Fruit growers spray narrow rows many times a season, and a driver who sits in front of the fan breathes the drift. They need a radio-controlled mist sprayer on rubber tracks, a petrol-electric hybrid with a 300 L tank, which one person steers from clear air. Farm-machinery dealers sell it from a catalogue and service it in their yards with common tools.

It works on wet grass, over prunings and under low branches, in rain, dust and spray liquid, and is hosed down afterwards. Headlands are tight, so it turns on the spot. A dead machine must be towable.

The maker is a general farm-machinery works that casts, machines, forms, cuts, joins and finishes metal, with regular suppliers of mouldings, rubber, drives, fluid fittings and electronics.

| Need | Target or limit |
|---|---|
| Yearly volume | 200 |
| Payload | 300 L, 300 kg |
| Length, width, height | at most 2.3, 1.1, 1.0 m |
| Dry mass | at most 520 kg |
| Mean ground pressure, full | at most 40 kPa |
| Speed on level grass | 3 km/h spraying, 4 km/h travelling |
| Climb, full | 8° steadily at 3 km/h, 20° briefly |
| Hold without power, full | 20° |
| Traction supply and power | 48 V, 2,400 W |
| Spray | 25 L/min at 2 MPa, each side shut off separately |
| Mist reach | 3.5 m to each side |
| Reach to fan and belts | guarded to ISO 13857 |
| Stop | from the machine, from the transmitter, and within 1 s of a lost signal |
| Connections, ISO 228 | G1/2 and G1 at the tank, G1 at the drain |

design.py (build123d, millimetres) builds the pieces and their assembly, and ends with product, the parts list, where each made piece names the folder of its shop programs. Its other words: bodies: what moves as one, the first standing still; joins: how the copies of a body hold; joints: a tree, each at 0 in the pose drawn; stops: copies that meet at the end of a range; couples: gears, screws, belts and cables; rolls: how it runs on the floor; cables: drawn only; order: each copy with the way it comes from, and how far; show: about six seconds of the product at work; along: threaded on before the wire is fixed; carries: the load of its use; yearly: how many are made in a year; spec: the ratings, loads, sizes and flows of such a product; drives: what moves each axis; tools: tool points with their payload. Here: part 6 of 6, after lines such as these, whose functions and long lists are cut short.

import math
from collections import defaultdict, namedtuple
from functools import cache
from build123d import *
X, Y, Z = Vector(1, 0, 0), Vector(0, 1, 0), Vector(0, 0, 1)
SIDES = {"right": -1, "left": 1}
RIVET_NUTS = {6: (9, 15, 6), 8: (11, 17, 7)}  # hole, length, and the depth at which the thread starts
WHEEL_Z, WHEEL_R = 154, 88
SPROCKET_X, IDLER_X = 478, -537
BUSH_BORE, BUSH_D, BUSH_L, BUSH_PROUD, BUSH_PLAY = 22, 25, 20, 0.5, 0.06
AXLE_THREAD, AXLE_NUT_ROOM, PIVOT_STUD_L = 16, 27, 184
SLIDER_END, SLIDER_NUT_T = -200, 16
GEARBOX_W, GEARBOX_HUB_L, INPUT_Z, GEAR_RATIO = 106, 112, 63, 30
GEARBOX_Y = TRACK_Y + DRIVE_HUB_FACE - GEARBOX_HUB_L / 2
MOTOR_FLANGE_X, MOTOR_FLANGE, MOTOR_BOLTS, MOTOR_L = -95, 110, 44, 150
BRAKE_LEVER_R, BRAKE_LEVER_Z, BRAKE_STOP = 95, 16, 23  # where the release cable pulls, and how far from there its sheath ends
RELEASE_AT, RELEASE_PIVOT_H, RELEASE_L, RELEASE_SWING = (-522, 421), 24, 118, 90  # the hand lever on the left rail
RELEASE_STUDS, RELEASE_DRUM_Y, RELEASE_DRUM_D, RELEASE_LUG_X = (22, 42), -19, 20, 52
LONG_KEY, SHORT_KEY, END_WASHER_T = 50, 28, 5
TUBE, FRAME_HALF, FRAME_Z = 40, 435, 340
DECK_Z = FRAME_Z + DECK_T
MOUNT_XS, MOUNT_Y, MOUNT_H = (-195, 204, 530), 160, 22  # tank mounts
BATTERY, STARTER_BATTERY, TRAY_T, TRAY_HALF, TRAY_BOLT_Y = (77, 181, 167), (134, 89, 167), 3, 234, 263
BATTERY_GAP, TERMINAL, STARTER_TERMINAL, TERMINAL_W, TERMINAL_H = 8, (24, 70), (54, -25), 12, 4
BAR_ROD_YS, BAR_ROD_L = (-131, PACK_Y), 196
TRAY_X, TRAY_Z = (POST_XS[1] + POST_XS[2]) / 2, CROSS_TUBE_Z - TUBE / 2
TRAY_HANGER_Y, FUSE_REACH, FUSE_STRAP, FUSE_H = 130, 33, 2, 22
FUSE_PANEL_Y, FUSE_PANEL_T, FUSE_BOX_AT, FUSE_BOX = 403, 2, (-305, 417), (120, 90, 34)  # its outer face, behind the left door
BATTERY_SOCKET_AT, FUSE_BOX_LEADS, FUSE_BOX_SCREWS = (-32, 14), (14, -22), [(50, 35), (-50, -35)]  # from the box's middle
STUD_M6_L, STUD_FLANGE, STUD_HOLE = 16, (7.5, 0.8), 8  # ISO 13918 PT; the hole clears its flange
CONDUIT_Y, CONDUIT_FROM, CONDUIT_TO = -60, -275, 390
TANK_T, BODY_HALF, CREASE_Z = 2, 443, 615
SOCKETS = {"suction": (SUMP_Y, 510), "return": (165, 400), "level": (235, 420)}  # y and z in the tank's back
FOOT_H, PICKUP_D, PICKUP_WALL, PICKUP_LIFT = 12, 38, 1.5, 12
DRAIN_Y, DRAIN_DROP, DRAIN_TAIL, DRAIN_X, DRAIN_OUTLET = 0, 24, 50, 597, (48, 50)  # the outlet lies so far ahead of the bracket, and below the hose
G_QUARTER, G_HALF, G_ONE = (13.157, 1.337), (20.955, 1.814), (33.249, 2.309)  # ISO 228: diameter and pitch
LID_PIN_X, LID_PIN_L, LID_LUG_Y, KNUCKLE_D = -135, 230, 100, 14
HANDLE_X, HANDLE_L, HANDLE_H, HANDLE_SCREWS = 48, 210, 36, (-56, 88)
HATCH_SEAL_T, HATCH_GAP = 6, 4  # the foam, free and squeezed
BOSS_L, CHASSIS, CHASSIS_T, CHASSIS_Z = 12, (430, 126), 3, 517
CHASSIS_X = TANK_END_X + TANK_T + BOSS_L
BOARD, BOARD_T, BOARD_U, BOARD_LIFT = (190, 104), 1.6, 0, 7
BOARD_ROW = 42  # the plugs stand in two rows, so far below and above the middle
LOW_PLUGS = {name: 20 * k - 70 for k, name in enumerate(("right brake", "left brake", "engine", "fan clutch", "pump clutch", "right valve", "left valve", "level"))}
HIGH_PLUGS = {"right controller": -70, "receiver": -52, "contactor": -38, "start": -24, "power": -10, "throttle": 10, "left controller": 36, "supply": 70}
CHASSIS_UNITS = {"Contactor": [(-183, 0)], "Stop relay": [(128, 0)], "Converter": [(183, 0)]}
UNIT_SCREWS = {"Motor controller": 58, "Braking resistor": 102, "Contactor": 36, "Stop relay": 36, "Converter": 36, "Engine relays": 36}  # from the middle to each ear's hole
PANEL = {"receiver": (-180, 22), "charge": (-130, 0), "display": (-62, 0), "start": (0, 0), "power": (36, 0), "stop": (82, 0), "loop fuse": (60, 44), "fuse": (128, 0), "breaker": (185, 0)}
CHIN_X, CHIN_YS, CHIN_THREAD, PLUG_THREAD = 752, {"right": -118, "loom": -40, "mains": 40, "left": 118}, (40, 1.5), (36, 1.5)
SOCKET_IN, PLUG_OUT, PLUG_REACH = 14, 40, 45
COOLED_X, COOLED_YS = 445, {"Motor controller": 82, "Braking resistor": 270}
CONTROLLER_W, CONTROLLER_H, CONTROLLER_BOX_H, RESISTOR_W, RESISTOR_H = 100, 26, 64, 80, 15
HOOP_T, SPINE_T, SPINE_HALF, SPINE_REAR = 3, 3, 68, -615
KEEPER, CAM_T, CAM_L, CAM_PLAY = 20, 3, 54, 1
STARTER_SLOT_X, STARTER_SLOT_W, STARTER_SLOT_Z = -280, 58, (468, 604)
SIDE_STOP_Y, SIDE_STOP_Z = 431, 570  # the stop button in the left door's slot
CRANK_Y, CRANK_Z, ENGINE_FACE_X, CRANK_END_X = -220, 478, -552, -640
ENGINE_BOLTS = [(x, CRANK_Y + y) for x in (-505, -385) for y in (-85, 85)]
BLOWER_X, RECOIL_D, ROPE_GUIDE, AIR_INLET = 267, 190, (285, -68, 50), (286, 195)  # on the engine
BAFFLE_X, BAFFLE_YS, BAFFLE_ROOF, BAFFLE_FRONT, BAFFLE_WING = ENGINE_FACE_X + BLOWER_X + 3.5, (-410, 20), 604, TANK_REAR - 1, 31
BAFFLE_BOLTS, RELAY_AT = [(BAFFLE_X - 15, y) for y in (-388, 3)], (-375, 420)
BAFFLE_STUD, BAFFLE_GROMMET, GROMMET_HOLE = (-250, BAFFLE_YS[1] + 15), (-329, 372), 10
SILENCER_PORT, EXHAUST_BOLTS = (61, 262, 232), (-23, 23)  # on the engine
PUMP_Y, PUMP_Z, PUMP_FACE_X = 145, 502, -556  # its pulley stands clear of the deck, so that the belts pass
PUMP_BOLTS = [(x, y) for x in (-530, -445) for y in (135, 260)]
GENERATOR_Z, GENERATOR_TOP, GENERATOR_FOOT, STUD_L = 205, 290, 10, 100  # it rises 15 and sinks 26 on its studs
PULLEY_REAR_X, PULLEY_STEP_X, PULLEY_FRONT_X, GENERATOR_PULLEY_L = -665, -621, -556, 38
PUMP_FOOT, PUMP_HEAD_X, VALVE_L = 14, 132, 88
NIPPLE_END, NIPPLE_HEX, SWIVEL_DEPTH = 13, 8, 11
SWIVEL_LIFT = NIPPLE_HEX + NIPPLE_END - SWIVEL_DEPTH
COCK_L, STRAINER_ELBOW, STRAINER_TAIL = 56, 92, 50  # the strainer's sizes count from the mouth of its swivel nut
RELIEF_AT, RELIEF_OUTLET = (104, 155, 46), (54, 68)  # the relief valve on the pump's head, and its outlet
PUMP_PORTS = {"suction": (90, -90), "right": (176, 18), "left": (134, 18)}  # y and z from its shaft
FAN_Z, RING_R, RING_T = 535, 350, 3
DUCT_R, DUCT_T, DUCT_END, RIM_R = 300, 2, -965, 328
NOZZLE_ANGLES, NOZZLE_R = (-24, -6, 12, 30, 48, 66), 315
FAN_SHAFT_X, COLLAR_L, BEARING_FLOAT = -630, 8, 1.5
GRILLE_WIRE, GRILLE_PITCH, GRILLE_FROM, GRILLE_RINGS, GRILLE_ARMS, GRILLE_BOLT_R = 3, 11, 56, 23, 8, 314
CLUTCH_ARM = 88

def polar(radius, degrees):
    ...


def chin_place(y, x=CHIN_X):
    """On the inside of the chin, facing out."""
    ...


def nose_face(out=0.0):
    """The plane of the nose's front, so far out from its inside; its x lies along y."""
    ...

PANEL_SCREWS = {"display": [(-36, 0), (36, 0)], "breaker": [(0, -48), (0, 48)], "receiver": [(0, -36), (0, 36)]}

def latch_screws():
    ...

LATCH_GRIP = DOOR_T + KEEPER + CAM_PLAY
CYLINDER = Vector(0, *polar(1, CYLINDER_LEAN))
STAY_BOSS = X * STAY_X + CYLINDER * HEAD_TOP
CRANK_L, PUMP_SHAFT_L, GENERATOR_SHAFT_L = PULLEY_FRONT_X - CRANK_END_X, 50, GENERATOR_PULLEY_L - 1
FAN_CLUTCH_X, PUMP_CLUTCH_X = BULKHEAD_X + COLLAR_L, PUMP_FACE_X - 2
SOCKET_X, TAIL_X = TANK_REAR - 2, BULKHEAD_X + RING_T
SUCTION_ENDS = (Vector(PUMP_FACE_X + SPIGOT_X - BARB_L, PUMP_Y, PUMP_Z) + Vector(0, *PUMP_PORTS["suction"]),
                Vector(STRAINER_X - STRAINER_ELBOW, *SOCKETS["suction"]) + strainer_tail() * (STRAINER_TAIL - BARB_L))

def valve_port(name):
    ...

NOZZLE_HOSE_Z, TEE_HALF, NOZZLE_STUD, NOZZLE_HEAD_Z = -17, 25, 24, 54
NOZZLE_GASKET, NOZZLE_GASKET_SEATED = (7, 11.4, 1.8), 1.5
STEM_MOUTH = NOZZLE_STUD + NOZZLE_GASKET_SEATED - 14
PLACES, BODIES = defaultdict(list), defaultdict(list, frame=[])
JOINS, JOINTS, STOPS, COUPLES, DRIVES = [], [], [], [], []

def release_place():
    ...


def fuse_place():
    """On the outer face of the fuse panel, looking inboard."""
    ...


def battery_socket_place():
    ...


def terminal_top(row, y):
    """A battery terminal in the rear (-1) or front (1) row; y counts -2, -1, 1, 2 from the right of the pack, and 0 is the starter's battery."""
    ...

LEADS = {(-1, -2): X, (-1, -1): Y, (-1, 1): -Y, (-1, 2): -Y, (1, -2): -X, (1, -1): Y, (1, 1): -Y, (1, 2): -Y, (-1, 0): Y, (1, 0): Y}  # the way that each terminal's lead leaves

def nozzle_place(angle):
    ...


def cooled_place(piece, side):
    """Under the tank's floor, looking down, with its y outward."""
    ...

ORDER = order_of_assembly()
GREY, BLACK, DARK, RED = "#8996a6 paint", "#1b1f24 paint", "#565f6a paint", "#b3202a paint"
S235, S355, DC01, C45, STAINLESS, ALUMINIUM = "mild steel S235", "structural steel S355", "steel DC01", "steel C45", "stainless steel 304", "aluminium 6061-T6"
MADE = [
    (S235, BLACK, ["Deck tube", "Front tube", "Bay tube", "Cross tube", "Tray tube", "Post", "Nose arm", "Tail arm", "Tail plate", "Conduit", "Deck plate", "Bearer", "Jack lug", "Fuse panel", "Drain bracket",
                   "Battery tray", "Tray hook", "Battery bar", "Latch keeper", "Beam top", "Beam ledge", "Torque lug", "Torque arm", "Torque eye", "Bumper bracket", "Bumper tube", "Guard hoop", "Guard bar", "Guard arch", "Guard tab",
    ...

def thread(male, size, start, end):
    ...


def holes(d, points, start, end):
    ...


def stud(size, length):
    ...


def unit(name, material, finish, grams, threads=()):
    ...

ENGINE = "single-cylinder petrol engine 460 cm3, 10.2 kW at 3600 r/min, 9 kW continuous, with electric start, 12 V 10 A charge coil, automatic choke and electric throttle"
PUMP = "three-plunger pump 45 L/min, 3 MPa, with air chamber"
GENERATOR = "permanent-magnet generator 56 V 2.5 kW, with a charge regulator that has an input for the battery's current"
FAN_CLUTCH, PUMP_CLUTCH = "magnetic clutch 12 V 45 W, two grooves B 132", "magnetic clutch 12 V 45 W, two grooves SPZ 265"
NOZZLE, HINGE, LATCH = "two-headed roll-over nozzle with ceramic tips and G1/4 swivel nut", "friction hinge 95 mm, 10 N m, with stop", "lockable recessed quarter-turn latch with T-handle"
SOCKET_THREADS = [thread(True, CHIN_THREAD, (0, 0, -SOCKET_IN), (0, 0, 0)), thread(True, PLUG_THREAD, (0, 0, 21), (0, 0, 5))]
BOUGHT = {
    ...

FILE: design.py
    "Terminal fuse": unit("battery terminal fuse 80 V 250 A on its capped holder", "copper", "#b3202a plastic", 60),
    "Fuse box": unit("sealed fuse box with lid: bolt-in fuses 80 V 125 A and 80 A, and a minus bar with a 200 A shunt", "PBT-GF30 V0", "#24272b plastic", 420, holes(4, FUSE_BOX_SCREWS, 0, -10)),
    "Battery socket": unit("round bulkhead socket IP67, shell 36, four pins of 150 A", "aluminium A380", "#3a3d42 paint", 120, SOCKET_THREADS),
    "Battery plug": unit("round elbow plug IP67, shell 36, four shrouded sockets of 150 A, with coupling ring", "aluminium A380", "#3a3d42 paint", 160, holes(PLUG_THREAD, [(0, 0)], 7, 21)),
    "Terminal boot": unit("battery terminal boot", "rubber EPDM", "black rubber", 2),
    "Engine": unit(ENGINE, "aluminium A380", "#3a3d42 paint", 26000, holes(10, [(x - ENGINE_FACE_X, y - CRANK_Y) for x, y in ENGINE_BOLTS], DECK_Z - CRANK_Z, DECK_Z - CRANK_Z + 14)
                   + [thread(False, 6, Vector(SILENCER_PORT) + Z * v, Vector(SILENCER_PORT) + Z * v - Y * 12) for v in EXHAUST_BOLTS]
                   + [thread(False, 8, STAY_BOSS, STAY_BOSS - CYLINDER * 18)]),
    "Grommet": unit(f"cable grommet for a {GROMMET_HOLE} mm hole and a 5 mm cable", "rubber EPDM", "black rubber", 1),
    "Rope handle": unit("recoil starter handle", "rubber NBR", "black rubber", 50),
    "Engine relays": unit("sealed relay box, coils 12 V 2.4 W: a start relay, and a stop relay that earths the magneto at rest", "PBT-GF30 V0", "#24272b plastic", 110),
    "Heat sleeve": unit("knitted glass-fibre exhaust sleeve, 550 C", "fabric", "#cfc8b4 plastic", 30),
    "Crankshaft": unit(ENGINE, C45, "steel", 7000, holes(10, [(0, 0)], CRANK_L, CRANK_L - 24)),
    "Pump": unit(PUMP, "aluminium A380", "#b8a26a paint", 7900, [thread(False, G_HALF, (PUMP_HEAD_X, *PUMP_PORTS[word]), (PUMP_HEAD_X - 16, *PUMP_PORTS[word])) for word in SIDES]
                 + holes(G_HALF, [RELIEF_AT[:2]], RELIEF_AT[2], RELIEF_AT[2] - 16) + holes(10, [(x - PUMP_FACE_X, y - PUMP_Y) for x, y in PUMP_BOLTS], DECK_Z - PUMP_Z, DECK_Z - PUMP_Z + PUMP_FOOT)),
    "Pump shaft": unit(PUMP, C45, "steel", 1000, holes(10, [(0, 0)], PUMP_SHAFT_L, PUMP_SHAFT_L - 24)),
    "Generator": unit(GENERATOR, "aluminium A380", "aluminium", 6500),
    "Generator rotor": unit(GENERATOR, C45, "steel", 4500, holes(10, [(0, 0)], GENERATOR_SHAFT_L, GENERATOR_SHAFT_L - 24)),
    "Fan clutch coil": unit(FAN_CLUTCH, S235, BLACK, 700, holes(6, [(CLUTCH_ARM, 0)], RING_T - COLLAR_L, 6)),
    "Fan clutch": unit(FAN_CLUTCH, S235, "zinc steel", 2800),
    "Pump clutch coil": unit(PUMP_CLUTCH, S235, BLACK, 700, holes(6, [(CLUTCH_ARM, 0)], -2, 6)),
    "Pump clutch": unit(PUMP_CLUTCH, S235, "zinc steel", 3400),
    "Fan belt": unit("cogged V-belt BX30, 805 datum length", "rubber CR", "black rubber", 155),
    "Pump belt": unit("cogged narrow V-belt ISO 4184 XPZ, 1312 datum length, one of a matched pair", "rubber CR", "black rubber", 90),
    "Generator belt": unit("cogged narrow V-belt ISO 4184 XPZ, 987 datum length, one of a matched pair", "rubber CR", "black rubber", 70),
    "Nipple": unit("double nipple G1/2 with O-ring collar and 60 degree cone", STAINLESS, "stainless steel", 70,
                   [*stud(G_HALF, NIPPLE_END), thread(True, G_HALF, (0, 0, NIPPLE_HEX + NIPPLE_END), (0, 0, NIPPLE_HEX))]),
    "Relief valve": unit("pressure relief valve with G1/2 swivel nut, set from 1 to 3.5 MPa, with gauge", "brass CW617N", "brass", 650, holes(G_HALF, [(0, 0)], 0, SWIVEL_DEPTH)),
    "Section valve": unit("solenoid valve with G1/2 swivel nut, 4 MPa, 12 V 15 W, normally shut", "brass CW617N", "brass", 450, holes(G_HALF, [(0, 0)], 0, SWIVEL_DEPTH)),
    **{f"{name} hose": unit("spray hose 8.5 x 14, 6 MPa, braided", "rubber NBR", "black rubber", grams) for name, grams in (("Link", 9), ("Left", 60), ("Right", 150), ("Return", 45))},
    "Suction hose": unit("suction hose 25 x 31, with wire spiral", "rubber NBR", "black rubber", 110),
    "Drain hose": unit("hose 25 x 31, with wire spiral", "rubber NBR", "black rubber", 130),
    "Drain clip": unit("worm-drive hose clip 25 to 40", STAINLESS, "stainless steel", 22),
    "Hose clip": unit("worm-drive hose clip 25 to 40", STAINLESS, "stainless steel", 22),
    "Suction valve": unit("ball valve G1, male both ends, with butterfly handle", "brass CW617N", "brass", 380, [*stud(G_ONE, 18), thread(True, G_ONE, (0, 0, COCK_L), (0, 0, COCK_L - 14))]),
    "Strainer": unit("suction strainer, 50 mesh, with screw-off bowl, G1 swivel nut and swivel hose elbow", "PP", "#24272b plastic", 320, holes(G_ONE, [(0, 0)], 0, SWIVEL_DEPTH)),
    "Pickup bend": unit(f"weld bend ISO 2037, 90 degrees, {PICKUP_D} x 1.5", STAINLESS, "stainless steel", 82),
    "Mixing jet": unit("agitator jet G1/2", "PP", "#24272b plastic", 25, stud(G_HALF, 16)),
    "Level switch": unit("float switch G1/2, 12 V", "PP", "white plastic", 30, stud(G_HALF, 16)),
    "Drain valve": unit("bulkhead angle ball valve G1 with latching handle, 25 mm hose tail and G1 outlet", "PP", "#24272b plastic", 190,
                        [*stud(G_ONE, 20), thread(True, G_ONE, (DRAIN_OUTLET[1], 0, DRAIN_OUTLET[0]), (DRAIN_OUTLET[1] - 18, 0, DRAIN_OUTLET[0]))]),
    "Drain cap": unit("screw cap G1 with gasket", "PP", "#b3202a plastic", 14, holes(G_ONE, [(0, 0)], -14, 0)),
    "Weep valve": unit("duckbill drain grommet for an 8 mm hole", "rubber EPDM", "black rubber", 1),
    "Drain nut": unit("back nut G1", "PP", "#24272b plastic", 6, holes(G_ONE, [(0, 0)], 0, 8)),
    "Drain elbow": unit("hose elbow G1 with 25 mm tail", "PP", "#24272b plastic", 45, stud(G_ONE, 18)),
    "Nozzle nut": unit("back nut G1/4", "brass CW617N", "brass", 7, holes(G_QUARTER, [(0, 0)], 0, 5)),
    "Nozzle gasket": unit("flat gasket for a G1/4 swivel nut", "rubber FKM", "black rubber", 0.2),
    "Nozzle tee": unit("hose tee G1/4 for 8.5 mm hose", "brass CW617N", "brass", 85, [thread(True, G_QUARTER, (0, 0, NOZZLE_STUD), (0, 0, 0))]),
    "Feed tee": unit("hose run tee G1/4 for 8.5 mm hose", "brass CW617N", "brass", 85, [thread(True, G_QUARTER, (0, 0, NOZZLE_STUD), (0, 0, 0))]),
    "Nozzle elbow": unit("hose elbow G1/4 for 8.5 mm hose", "brass CW617N", "brass", 65, [thread(True, G_QUARTER, (0, 0, NOZZLE_STUD), (0, 0, 0))]),
    "Nozzle stem": unit(NOZZLE, "brass CW617N", "brass", 80, holes(G_QUARTER, [(0, 0)], STEM_MOUTH, NOZZLE_STUD + NOZZLE_GASKET_SEATED)),
    "Nozzle head": unit(NOZZLE, "brass CW617N", "#d6d2c0 paint", 190),
    "Filler basket": unit("filler basket 280", "PP", "white plastic", 330),
    "Lid handle": unit(f"bridge handle {HANDLE_L} with M8 brass inserts", "PA6-GF30", "#b3202a plastic", 190, holes(8, [(x, 0) for x in HANDLE_SCREWS], 0, 16)),
    "Breather": unit("tank breather M16 with gasket, and a ball float that shuts it against liquid", "PP", "#1b1f24 plastic", 70, stud(16, 16)),
    "Rubber mount": unit("rubber mount 50 x 22, M10 male and female", "rubber NR", "black rubber", 110, [thread(True, 10, (0, 0, MOUNT_H + 10), (0, 0, MOUNT_H)), *holes(10, [(0, 0)], 0, 12)]),
    "Grille": unit(f"wire fan guard for a {2 * DUCT_R} duct, 8 mm gaps, {GRILLE_ARMS} lugs", S235, BLACK, 2100),
    "Chin socket": unit("round bulkhead socket IP67, shell 36, with keyed inserts for power, drive or loom", "aluminium A380", "#3a3d42 paint", 90, SOCKET_THREADS),
    "Socket nut": unit("back nut M40 x 1.5", "brass CW617N", "nickel", 30, holes(CHIN_THREAD, [(0, 0)], 0, 7)),
    "Chin plug": unit("round elbow plug IP67, shell 36, with coupling ring and cable gland", "aluminium A380", "#3a3d42 paint", 130, holes(PLUG_THREAD, [(0, 0)], 7, 21)),
    "Weld stud": unit(f"weld stud ISO 13918, M12 x {STUD_L}", "cold-heading steel C10C", "steel", 75, [thread(True, 12, (0, 0, -STUD_L), (0, 0, -10))]),
    "Weld stud M6": unit(f"weld stud ISO 13918 PT, M6 x {STUD_M6_L}, A2", STAINLESS, "stainless steel", 3.5, [thread(True, 6, (0, 0, STUD_M6_L), (0, 0, 1))]),

    "Weld nut": unit("weld nut DIN 929 M10", "cold-heading steel C10C", DARK, 11, holes(10, [(0, 0)], 0, 8)),
    **{f"Rivet nut M{d}": unit(f"blind rivet nut M{d}, flush head", "cold-heading steel C10C", "zinc steel", d - 2, holes(d, [(0, 0)], -plain, -length)) for d, (_, length, plain) in RIVET_NUTS.items()},
    "Wedge-lock washer": unit("wedge-lock washer pair DIN 25201, M10", C45, "zinc steel", 2.3),
    "Conduit bush": unit("open cable bush for 40 x 20 tube", "LDPE", "#1b1f24 plastic", 2),
    "Tube plug": unit("ribbed tube plug 30", "LDPE", "#1b1f24 plastic", 5),
    "Fixed leaf": unit(HINGE, "zinc", BLACK, 130),
    "Moving leaf": unit(HINGE, "zinc", BLACK, 110),
    "Latch cup": unit(LATCH, "zinc", BLACK, 240, holes(4, latch_screws(), 0, 5)),
    "Latch handle": unit(LATCH, "zinc", "#3a3d42 paint", 60, holes(5, [(0, 0)], -LATCH_GRIP - CAM_T + 0.3, -LATCH_GRIP + 9)),
    "Motor controller": unit("brushless controller 48 V, 30 A rated, 80 A peak, IP67, with Hall inputs, current limit, brake chopper, ready contact, and speed and voltage outputs",
                             "aluminium 6063-T6", "aluminium", 750),
    "Braking resistor": unit("flat braking resistor 4.7 ohm, 600 W on a heat sink, IP65, with a 130 C thermal switch", "aluminium 6063-T6", "aluminium", 520),
    "Contactor": unit("DC contactor 48 V 200 A, coil 12 V 6 W, with a mirror contact", "PBT-GF30 V0", "#24272b plastic", 280),
    "Converter": unit("DC converter 48 V to 12 V 20 A, fused", "aluminium A380", "aluminium", 190),
    "Receiver": unit("radio receiver 433 MHz, 12 V 2 W, with a serial output, two monitored stop contacts and a panel gasket", "ABS", "#24272b plastic", 60, holes(4, PANEL_SCREWS["receiver"], 0, -10)),
    "Battery display": unit("battery display 48 V 0.2 W, with panel gasket", "ABS", "#24272b plastic", 40, holes(4, PANEL_SCREWS["display"], 0, -10)),
    "Breaker": unit("two-pole DC breaker 125 A, panel mount, with splash boot", "PA6-GF30 V0", "white plastic", 340, holes(4, PANEL_SCREWS["breaker"], 0, -10)),
    "Push button": unit("push button 16 mm, 12 V 2 A, IP65", STAINLESS, "stainless steel", 15, stud((16, 1), 16)),
    "Stop button": unit("latching emergency stop 16 mm, two positive openers, 30 V 3 A, IP65", "PA6", "#c0281e plastic", 25, stud((16, 1), 16)),
    "Stop relay": unit("two-channel safety relay 12 V 3 W, two force-guided 16 A contacts in series, with a feedback input", "PBT-GF30 V0", "#24272b plastic", 190),
    "Loop fuse": unit("panel fuse holder 16 mm, IP65, with a 2 A fuse", "PBT-GF30 V0", "#24272b plastic", 15, stud((16, 1), 16)),
    "Fuse holder": unit("panel fuse holder 16 mm, IP65, with a 10 A 125 V DC fuse", "PBT-GF30 V0", "#24272b plastic", 15, stud((16, 1), 16)),
    "Charge socket": unit("capped charging socket 16 mm, 60 V 7 A, IP65", "zinc", "nickel", 20, stud((16, 1), 16)),
    "Bush": unit(f"wrapped bronze bush ISO 3547, {BUSH_BORE} x {BUSH_D} x {BUSH_L}, PTFE lined, to run dry", "phosphor bronze", "bronze", 19),
    **{f"Key 8x7x{length}": unit(f"parallel key DIN 6885 A 8 x 7 x {length}", C45, "steel", round(0.42 * length)) for length in (LONG_KEY, SHORT_KEY)},
}
STANDARDS = {"Bolt": "ISO4017", "Cap screw": "ISO4762", "Button screw": "ISO7380", "Pan screw": "ISO7045", "Lock nut": "ISO7040", "Nut": "ISO4032", "Thin nut": "ISO4035",
             "Washer": "ISO7089", "Nylon washer": "NYLON", "Clinch nut": "CLINCH"}
STOCK = {name: f"{STANDARDS[kind]} {size}" for name in PLACES for kind, _, size in [name.rpartition(" ")] if kind in STANDARDS}
STOCK |= {"Button nut": "ISO4035 M16x1", "Breather nut": "ISO4035 M16", "Lid pin": f"ROD M8x{LID_PIN_L}", "Pivot stud": f"ROD M16x{PIVOT_STUD_L}", "Battery rod": f"ROD M6x{BAR_ROD_L}",
          "Standoff M3": f"STANDOFF M3x{CHASSIS_T + BOARD_LIFT}", "Standoff M5": f"STANDOFF M5x{TANK_T + HATCH_GAP}"}

PIECES = {name: {"folder": name.lower().replace(" ", "_"), "material": material, "finish": finish} for material, finish, names in MADE for name in names}
PIECES |= BOUGHT | {name: {"bought": size, **({"finish": "zinc steel"} if size.startswith("ISO") else {})} for name, size in STOCK.items()}

PIECES["Slider nut"]["threads"] = holes(16, [(0, 0)], 0, SLIDER_NUT_T)
for name in ("Bolt M8x16", "Breather nut", "Lid pin"):  # A2, since the spray wets them
    PIECES[name]["finish"] = "stainless steel"


# ---------------------------------------------------------------- Wiring

RED_CORE, BLACK_CORE = "#b3202a rubber", "black rubber"
POWER_D, MOTOR_CABLE_D, LOOM_D, SIGNAL_D, BOWDEN_R = 8, 14, 5, 4, 45
OVER_Z = TRAY_Z + BATTERY[2] + TERMINAL_H + 17  # clear of the battery bar and the boots
NOTCH_Z, CONDUIT_Z = FRAME_Z - TUBE - 15, FRAME_Z - TUBE - 10
BREAKOUT = Vector(CONDUIT_FROM - 10, CONDUIT_Y, CONDUIT_Z)


def cable(d, *points, finish=BLACK_CORE, radius=None):
    """Straight runs between points, with bends of 3.2 diameters unless a radius is given."""
    points = [Vector(point) for point in points]
    ways = [(b - a).normalized() for a, b in zip(points, points[1:])]
    marks = [(points[0], ways[0])]
    for corner, before, after in zip(points[1:], ways, ways[1:]):
        setback = (radius or 3.2 * d) * math.tan(math.radians(before.get_angle(after) / 2))
        marks += [(corner - before * setback, before), (corner + after * setback, after)] * (setback > 0.1)
    return {"d": d, "finish": finish, "through": [["frame", list(at), list(way)] for at, way in (*marks, (points[-1], ways[-1]))]}


def pole(row, y):
    return terminal_top(row, y) + Z * POWER_D / 2


def over(point):
    return Vector(point.X, point.Y, OVER_Z)


def stud_of(row, y):
    """The stud of a terminal's fuse."""
    return over(terminal_top(row, y) + LEADS[row, y] * FUSE_REACH)


def in_box(u, v, height):
    """A point over the chassis plate."""
    return Vector(CHASSIS_X + CHASSIS_T + height, u, CHASSIS_Z + v)


def on_unit(name, u, height, reach, end=1):
    """Straight out of the upper (1) or lower (-1) end of a unit on the chassis plate."""
    return [in_box(CHASSIS_UNITS[name][0][0] + u, end * (UNIT_SCREWS[name] - 6 + lift), height) for lift in (0, reach)]


def on_lid(name, u, v, depth):
    return nose_face(TANK_T + HATCH_GAP).from_local_coords((PANEL[name][0] + u, PANEL[name][1] + v, -depth))


def behind(name, u, v, depth, reach=18):
    """Straight out of the back of a part on the hatch lid."""
    return [on_lid(name, u, v, depth + lift) for lift in (0, reach)]


def plug(name, reach=30):
    """Straight up from a plug of the board."""
    u, v = (LOW_PLUGS[name], -BOARD_ROW) if name in LOW_PLUGS else (HIGH_PLUGS[name], BOARD_ROW)
    return [in_box(BOARD_U + u, v, BOARD_LIFT + BOARD_T + lift) for lift in (0, reach)]


def pin(name, u=0, v=0, reach=26):
    """Straight down to a contact of a socket in the chin."""
    return [(chin_place(CHIN_YS[name]) * Pos(u, v, -SOCKET_IN - lift)).position for lift in (reach, 0)]


def from_chin(name, u=0, lift=0):
    """From the gland of a plug, back over the cable guard and through the skid plate's notch."""
    gland = [(chin_place(CHIN_YS[name]) * Pos(u, -PLUG_REACH - run, PLUG_OUT - lift)).position for run in (0, 25)]
    return [*gland, *[Vector(x, gland[0].Y, NOTCH_Z + lift) for x in (645, 555)]]


def from_battery_plug(u, v, y):
    """Down from the plug's gland and through the deck's left window."""
    gland = (battery_socket_place() * Pos(u, -PLUG_REACH, PLUG_OUT + v)).position
    return [gland, gland - Z * 24, (gland.X, y, OVER_Z)]


def from_fuse_box(k, y, z=OVER_Z):
    """From one of the seven holes in its boss, inboard and down through the deck's left window."""
    hole = (fuse_place() * Pos(FUSE_BOX_LEADS[0] + 11 * (k % 4 - 1.5), FUSE_BOX_LEADS[1] + 14 * (k // 4 - 0.5), FUSE_PANEL_T + 3)).position
    return [hole, hole - Y * (22 + 10 * (k // 4)), (hole.X - 12, y, z)]


def branch(x, y, rise, *rest):
    """From the end of the loom, up through a window of the deck."""
    return cable(LOOM_D, BREAKOUT, (x, y, CONDUIT_Z), (x, y, rise), *rest)


def battery_cables():
    """The links, the four leads to the plug, and what leaves the fuse box."""
    dynamo = lambda y, z=0: [(-300, y, GENERATOR_Z + z), (PULLEY_FRONT_X + 214, y, GENERATOR_Z + z)]
    to_chin = lambda y, u: [(-130 - y, 215 - y, OVER_Z), (-130 - y, y, OVER_Z), (500, y, NOTCH_Z), *reversed(from_chin("mains", u))]
    return [
        *[cable(POWER_D, pole(*a), pole(*b)) for a, b in (((-1, 1), (-1, -1)), ((1, -1), (1, 1)))],
        cable(POWER_D, pole(-1, -2), pole(-1, -2) + X * 14, over(pole(-1, -2) + X * 34), over(pole(1, -2) - X * 34), pole(1, -2) - X * 14, pole(1, -2)),
        cable(POWER_D, *from_battery_plug(-5, 5, 236), (-20, 236, OVER_Z), stud_of(1, 2), finish=RED_CORE),
        cable(POWER_D, *from_battery_plug(5, 5, 246), (-110, 246, OVER_Z), over(pole(-1, 2) - Y * 75 - X * 60), over(pole(-1, 2) - Y * 75), pole(-1, 2) - Y * 25, pole(-1, 2)),
        cable(POWER_D, *from_battery_plug(-5, -5, 256), (-190, 256, OVER_Z), (-190, 100, 260), (-190, -120, 260), (-110, stud_of(-1, 0).Y, OVER_Z), stud_of(-1, 0), finish=RED_CORE),
        cable(POWER_D, *from_battery_plug(5, -5, 266), (-178, 266, OVER_Z), (-178, 100, 260), (-178, -100, 260), (-90, -140, OVER_Z), over(pole(1, 0) + Y * 66), pole(1, 0) + Y * 20, pole(1, 0)),
        cable(POWER_D, *from_fuse_box(3, 215), *to_chin(0, 5), finish=RED_CORE),
        cable(POWER_D, *from_fuse_box(2, 225), *to_chin(-10, -5)),
        cable(POWER_D, *from_fuse_box(6, 230, 262), *dynamo(15), finish=RED_CORE),
        cable(POWER_D, *from_fuse_box(5, 230, 250), *dynamo(-15)),
        cable(SIGNAL_D, *from_fuse_box(4, 230, 275), *dynamo(-32, 25)),
        cable(POWER_D, *from_fuse_box(1, 240, 270), (-330, -319, 270), (-330, -319, 362), (-345, -360, 420), (-345, -360, CRANK_Z - 2), finish=RED_CORE),
        cable(POWER_D, *from_fuse_box(0, 240, 280), (-340, 20, 275), (-340, -45, 275), (-340, -45, 385), (-400, -70, 440), (-400, CRANK_Y + 105, 440)),
    ]


def box_cables():
    """Both rails inside the control box."""
    stud = lambda u, lift: in_box(CHASSIS_UNITS["Contactor"][0][0] + u, -14, 48 + lift)
    mains = lambda u, depth, v: [on_lid("breaker", u, -40, depth), on_lid("breaker", u, -72, depth), on_lid("breaker", -100, -58, depth), *pin("mains", 0, v, 32)]
    breaker = lambda u, depth, reach: [on_lid("breaker", u, v, depth) for v in (40, 40 + reach)]
    converter = lambda u, reach, height=14: on_unit("Converter", u, height, reach)
    return [
        cable(POWER_D, *mains(13, 24, 6), finish=RED_CORE),
        cable(POWER_D, *mains(-13, 36, -6)),
        cable(POWER_D, *breaker(13, 30, 56), stud(11, 27) + Z * 111, stud(11, 27), stud(11, 0), finish=RED_CORE),
        cable(POWER_D, stud(-11, 0), stud(-11, 28), (788, -194, 445), *pin("right", -6, 0, 40), finish=RED_CORE),
        cable(POWER_D, stud(-11, 0), stud(-11, 28), (788, -194, 445), (775, 60, 462), *pin("left", -6, 0, 40), finish=RED_CORE),
        cable(POWER_D, *breaker(-13, 30, 40), (770, 100, 600), (770, 100, 490), *pin("left", 6, 0, 36)),
        cable(POWER_D, *breaker(-13, 30, 48), (770, -110, 608), (770, -110, 490), *pin("right", 6, 0, 36)),
        cable(LOOM_D, *breaker(13, 43, 20), on_lid("fuse", 0, 60, 52), *reversed(behind("fuse", 0, 0, 32)), finish=RED_CORE),
        cable(LOOM_D, *behind("fuse", 4, 0, 32), converter(16, 22)[1] + X * 32, *reversed(converter(16, 22)), finish=RED_CORE),
        cable(LOOM_D, *breaker(-13, 43, 24), *reversed(converter(6, 38))),
        cable(SIGNAL_D, *behind("fuse", -4, 0, 32), *reversed(behind("display", 20, 10, 18, 26)), finish=RED_CORE),
        cable(SIGNAL_D, *breaker(-13, 43, 16), on_lid("display", 10, 58, 42), *reversed(behind("display", 10, 10, 18, 24))),
        cable(LOOM_D, *behind("fuse", 0, -4, 32), *reversed(behind("charge", 3, 0, 20)), finish=RED_CORE),
        cable(LOOM_D, *breaker(-13, 43, 30), on_lid("charge", -3, 66, 40), *reversed(behind("charge", -3, 0, 20, 20))),
        cable(LOOM_D, *converter(-6, 30), *reversed(on_unit("Stop relay", 8, 14, 30)), finish=RED_CORE),
        cable(LOOM_D, *on_unit("Stop relay", -8, 32, 30), *[at + Y * 3.6 for at in reversed(plug("supply", 40))], finish=RED_CORE),
        cable(LOOM_D, *converter(-16, 60), *[at - Y * 3.6 for at in (plug("supply")[1] + Z * 50, *reversed(plug("supply")))]),
    ]


def stop_cables():
    """The supply of safety relay and receiver, the two-channel stop loop, and the contactor's feedback."""
    relay = lambda u, height, reach=24, end=1: on_unit("Stop relay", u, height, reach, end)
    radio = lambda u, v, reach=22: behind("receiver", u, v, 20, reach)
    return [
        cable(SIGNAL_D, *on_unit("Converter", -6, 20, 44), *reversed(behind("loop fuse", 4, 0, 32)), finish=RED_CORE),
        cable(SIGNAL_D, *behind("loop fuse", 0, 4, 32), *reversed(relay(0, 32, 40)), finish=RED_CORE),
        cable(SIGNAL_D, *on_unit("Converter", -16, 20, 18), *reversed(relay(10, 24, 18))),
        cable(SIGNAL_D, *behind("loop fuse", -4, 0, 32), *reversed(radio(10, 30)), finish=RED_CORE),
        cable(SIGNAL_D, *on_unit("Converter", -16, 8, 70), (760, -190, 612), *reversed(radio(-10, 30, 30))),
        cable(SIGNAL_D, *relay(-14, 34, 18, -1), (768, 90, 475), *reversed(behind("stop", 3, 0, 26))),
        cable(SIGNAL_D, *behind("stop", -3, 0, 26), *reversed(radio(10, -10))),
        cable(SIGNAL_D, *radio(-10, -10), *pin("loom", -6, 12, 50)),
        cable(SIGNAL_D, *relay(-6, 26, 24, -1), *pin("loom", 6, 12, 40)),
        cable(SIGNAL_D, *relay(-16, 8, 76), *reversed(on_unit("Contactor", 12, 10, 76))),
    ]


def drive_cables(word, side):
    box, z = SPROCKET_X + MOTOR_FLANGE_X - 92, WHEEL_Z + INPUT_Z
    brake, y, half = SPROCKET_X + MOTOR_FLANGE_X - MOTOR_L - 28, CHIN_YS[word], CONTROLLER_W / 2
    socket_at = lambda u, lift: (COOLED_X + half, y + u, NOTCH_Z + lift)
    dump = lambda piece, end: (cooled_place(piece, side) * Pos(25, end * (UNIT_SCREWS[piece] - 9), 9)).position
    return [
        cable(LOOM_D, *plug(f"{word} controller", 34), (760, side * 104, 480), *pin(word, 0, 10, 30)),
        cable(LOOM_D, *plug(f"{word} brake", 24), *pin(word, -side * 12, 8, 22)),
        cable(POWER_D, *from_chin(word, -5), socket_at(-5, 0), finish=RED_CORE),
        cable(POWER_D, *from_chin(word, 5), socket_at(5, 0)),
        cable(LOOM_D, *from_chin(word, 0, 7), socket_at(0, 7)),
        cable(LOOM_D, *from_chin(word, side * 9, 7), (510, side * 145, NOTCH_Z - 15), (330, side * 150, z + 40), (brake, side * 150, z + 34), (brake, side * (GEARBOX_Y - 30), z + 34)),
        cable(MOTOR_CABLE_D, (COOLED_X - half, y, NOTCH_Z + 2), (350, y, NOTCH_Z + 2), (box, y, z), (box, side * (GEARBOX_Y - 62), z), finish="#e07020 rubber"),
        cable(POWER_D, dump("Motor controller", 1), dump("Braking resistor", -1)),
    ]


def release_cables(side):
    """A Bowden cable from the hand lever to a brake, and its bare wire at both ends."""
    lug = (release_place() * Pos(RELEASE_LUG_X, RELEASE_DRUM_Y + 3 * side, RELEASE_PIVOT_H + RELEASE_DRUM_D / 2)).position
    eye = Vector(SPROCKET_X + MOTOR_FLANGE_X - MOTOR_L - BRAKE_LEVER_Z, side * (GEARBOX_Y - BRAKE_LEVER_R), WHEEL_Z + INPUT_Z)
    lane, stop = 250 + 4 * side, eye + Z * BRAKE_STOP
    crossing = [(-155, lane, OVER_Z - 10), (-155, 100, 268), (-155, -lane, 268), (-60, -lane, OVER_Z)] if side < 0 else [(-60, lane, OVER_Z)]
    sheath = [lug, lug + X * 30, (-385, 335 + 4 * side, 362), (-350, lane, OVER_Z - 10), *crossing, (130, side * lane, OVER_Z), over(eye), stop]
    return [cable(LOOM_D, *sheath, radius=BOWDEN_R), cable(1.6, lug - X * RELEASE_LUG_X, lug - X * 3, finish="steel"), cable(1.6, stop - Z * 3, eye + Z * 6, finish="steel")]


def control_cables():
    coil = lambda word, z: [(x, PUMP_Y + PUMP_PORTS[word][0], z) for x in (-330, PUMP_FACE_X + PUMP_HEAD_X + SWIVEL_LIFT + 60)]
    relays = lambda x, y, z: Vector(BAFFLE_X + x, RELAY_AT[0] + y, RELAY_AT[1] + z)
    side_stop = lambda dz: [(STARTER_SLOT_X, y, SIDE_STOP_Z + dz) for y in (380, SIDE_STOP_Y + HOOP_T - 28)]
    switch = (release_place() * Pos(28, RELEASE_DRUM_Y - 6, 22)).position
    (grommet_y, grommet_z), into_loom = BAFFLE_GROMMET, ("engine", "fan clutch", "pump clutch", "right valve", "left valve", "level", "throttle")
    return [
        *[cable(SIGNAL_D, *plug(name, 22), *pin("loom", *polar(10, 180 + 36 * k), 22)) for k, name in enumerate(into_loom)],
        cable(MOTOR_CABLE_D, *from_chin("loom"), (CONDUIT_TO + 40, CONDUIT_Y, CONDUIT_Z), BREAKOUT),
        branch(-324, grommet_y, grommet_z, (BAFFLE_X + 46, grommet_y, grommet_z), relays(46, 0, -18), relays(24, 0, -18)),
        cable(LOOM_D, relays(24, 0, 20), relays(46, 0, 20), (BAFFLE_X + 46, CRANK_Y - 103, 462), (ENGINE_FACE_X + BLOWER_X, CRANK_Y - 103, 462)),
        branch(-324, -36, 470, (-345, 12, 500), (-345, 12, CRANK_Z + 76)),
        branch(-330, -25, 356, (-420, -5, 356), (-615, -5, 356), (-615, -5, 430), (FAN_CLUTCH_X + 8, -5, 430), (FAN_CLUTCH_X + 8, -5, FAN_Z - 52)),
        branch(-330, -15, 380, (-420, 95, 380), (PUMP_CLUTCH_X - 8, 95, 380), (PUMP_CLUTCH_X - 8, 95, PUMP_Z - 15)),
        branch(-325, 118, 430, (-330, 230, PUMP_Z + 68), *coil("right", PUMP_Z + 68)),
        branch(-325, 126, 420, (-330, 230, PUMP_Z + 52), *coil("left", PUMP_Z + 52)),
        branch(-325, 134, 375, (-280, SOCKETS["level"][0], 375), (-280, *SOCKETS["level"]), (SOCKET_X - 20, *SOCKETS["level"])),
        branch(-325, 142, 362, (-240, 280, 362), (-240, 372, 520), *side_stop(-3)),
        cable(LOOM_D, *reversed(side_stop(3)), (-400, 385, 490), (switch.X, 375, 400), (switch.X, 375, switch.Z + 2), switch),
        cable(SIGNAL_D, *plug("receiver", 40), *reversed(behind("receiver", 0, 24, 20, 26))),
        cable(SIGNAL_D, *plug("contactor"), plug("contactor")[1] + Z * 30, *reversed(on_unit("Contactor", 0, 24, 42))),
        *[cable(SIGNAL_D, *plug(name), *reversed(behind(name, 0, 0, 24, 22))) for name in ("start", "power")],
    ]


# Rails
#   48 V: four 12 V 20 Ah batteries in series; 16 mm2 cores for 125 C. Their two leads and the starter battery's two end in one plug behind the left door,
#         which isolates both and frees the tray. The fuse box there holds the 125 A fuse and the shunt; 250 A fuses on the poles guard only those leads.
#         The generator (56 V, 45 A) feeds the loads, and its regulator holds its own charge of the pack to 6 A by the shunt.
#         Through the 125 A breaker and the contactor the rail feeds the two motor controllers (30 A each, limited to 57 A: 118 A with the converter).
#         Downhill, from 57.6 V, each controller's chopper switches in its 4.7 ohm resistor (700 W), and the controller slows if that isn't enough.
#         Behind the breaker, a 10 A fuse guards the thin leads to the converter, the display and the charging socket; each has its return to the breaker's minus.
#   12 V: the converter (20 A, fused) feeds the control board through the stop relay (14.6 A with all loads on); 4 mm2 cores. Ahead of that relay,
#         a 2 A fuse feeds the relay's own coils and loop, and the receiver; both return to the converter's minus. On the board each plug has its own fuse.
#         The starter (60 A) has a 12 V 14 Ah battery and an 80 A fuse in the box; the engine's coil charges it, and feeds choke and throttle actuator.
#    5 V: the board's regulator (0.1 A, fused) feeds its processor and watchdog.
# Loads and inputs
#   All that leaves the nose passes four keyed sockets in the chin: mains, loom, and one for each controller with its brake.
#   Track motors and their Hall sensors: the controller of that side, by a hybrid cable of 3 x 6 mm2 and 5 x 0.25 mm2.
#   Motor controllers: eight cores each. Speed, direction and enable go out; motor speed, rail voltage and a ready contact come back.
#   That contact opens on heat, over- or under-voltage, a Hall fault or a hot resistor. Resistors and their thermal switches: four cores from their controller.
#   Brakes (1.7 A, 3 A fuse): a MOSFET each, behind a relay on the board whose coil runs through both ready contacts, so either controller drops both brakes.
#   Clutches (3.8 A, 5 A fuse), section valves (1.3 A, 2 A fuse), contactor (0.5 A, 1 A fuse): each a MOSFET of the board, by two cores.
#   Engine relays (0.2 A each, 1 A fuse): two MOSFETs, by three cores. The engine runs only while its stop relay is held open.
#   Throttle: servo pulses from the processor, which set the fan's speed and idle the engine before a clutch goes in.
#   Receiver's serial line, level switch, start and power buttons: inputs of the processor. If it hangs, the watchdog resets it, and every output falls.
#   Stop loop, two channels, from the stop relay and back: the nose's button, the receiver's stop contacts (the transmitter's stop, or 0.5 s without its signal),
#   the left side's button and the switch of the brake release. The relay cuts the board's 12 V by two contacts: the contactor cuts both drives, the brakes fall in,
#   clutches and valves drop out, and the engine's magneto is earthed. It doesn't close again if one of its contacts or the contactor has welded.
CABLES = [*battery_cables(), *box_cables(), *stop_cables(), *drive_cables("right", -1), *drive_cables("left", 1), *control_cables(), *release_cables(-1), *release_cables(1)]

# Ratings
#   Engine: 9 kW continuous, for the fan (2,450 r/min, 12,000 m3/h: 2.9 kW), the pump (45 L/min at 2 MPa: 1.8 kW; 2.7 at 3 MPa) and the generator (2.9 kW at most);
#           with 5% lost in the belts that is 8.0 kW, or 8.9 at 3 MPa.
#   Spray: twelve 1.2 mm tips pass 28 L/min at 2 MPa; the rest stirs the tank, which takes 300 L to the neck and 316 L to the roof.
#   Tracks: 3.6 km/h at the motors' rated speed, 4.8 at most. At 755 kg each sprocket needs 45 of its rated 105 N m on level grass, and all of it on 10 degrees;
#           a turn on the spot takes 142 N m and a climb of 20 degrees 163, of 200 at the peak. The brakes hold 180 N m a side, and 20 degrees ask 121.
#           The lowest steel between them, the skid plate's shoes, is 70 mm over the ground.
#   Downhill: 1 m/s on 20 degrees gives 1.3 kW back; the 12 V loads take 0.2, and each resistor 0.55 of its 0.6 kW.
#   Heat: a controller loses 55 W at 30 A, and through the wetted floor (5 W/K) runs 11 K over the liquid; a resistor (12 W/K) 50 K at 600 W. The nose keeps 31 W: 14 K.
#   Air: the engine's cold room has 16,000 mm2 to the outside and 4,000 to the bay. Drain: 300 L in 9 minutes.
#   Torque bush: 765 N at rated torque and 1,460 N at the peak, on 25 x 34 mm of rubber: 0.9 and 1.7 MPa.
product = {
    "name": "Tracked orchard mist sprayer",
    "yearly": 200,
    "pieces": PIECES,
    "bodies": dict(BODIES),
    "joins": JOINS,
    "joints": JOINTS,
    "stops": STOPS,
    "couples": COUPLES,
    "drives": DRIVES,
    "cables": CABLES,
    "order": ORDER,
    "rolls": {"along": [1, 0, 0], "wheels": [["right sprocket", "Sprocket-1"], ["left sprocket", "Sprocket-2"]]},
    "tools": [{"on": "Tank floor-1", "at": [232, 0, 542], "payload_kg": 300}],
    "carries": [{"on": ["Tank floor-1"], "newtons": 3000}],
    "show": [
        {"move": {"lid catch": 90}, "seconds": 0.2},
        {"move": {"lid": 110}, "seconds": 0.6},
        {"move": {"lid": 0, "right latch": 90}, "seconds": 0.6},
        {"move": {"lid catch": 0, "right door": 90, "crank": 360, **{f"nozzle {k}": 180 for k in range(1, 13)}}, "seconds": 1},
        {"move": {"right door": 0, "crank": 1080}, "seconds": 1, "steady": True},
        {"move": {"right latch": 0, "crank": 1300}, "seconds": 0.3, "steady": True},
        {"move": {"roll": 300, "crank": 2100, "right rocker": 4, "left rocker": -4}, "seconds": 1, "steady": True},
        {"move": {"roll": 600, "crank": 2900, "right rocker": -4, "left rocker": 4}, "seconds": 1, "steady": True},
        {"move": {"roll": 900, "crank": 3700, "right rocker": 0, "left rocker": 0}, "seconds": 1, "steady": True},
    ],
    "spec": {
        "grams": 400000,
        "size": [2010, 995, 885], "mates": [["Small socket-1", "G1/2"], ["Large socket-1", "G1"], ["Drain valve-1", "G1"]],
        "volts": 48, "watts": 2400,
        "loads": [{"in": "Left shell-1", "bar": 0.04}],  # the tank is vented, and bears only its 0.4 m of liquid
        "flows": [{"of": "water", "bar": 0.04, "in": [SOCKET_X + 10, *SOCKETS["suction"]], "out": list(SUCTION_ENDS[0]), "bore": 18},
                  {"of": "water", "bar": 30, "in": list(valve_port("left")), "out": list((nozzle_place(NOZZLE_ANGLES[-1]) * Pos(30, 0, NOZZLE_HEAD_Z)).position),
                   "open": {"nozzle 6": 0}, "shut": {"nozzle 6": 90}, "bore": 3}],
    },
}
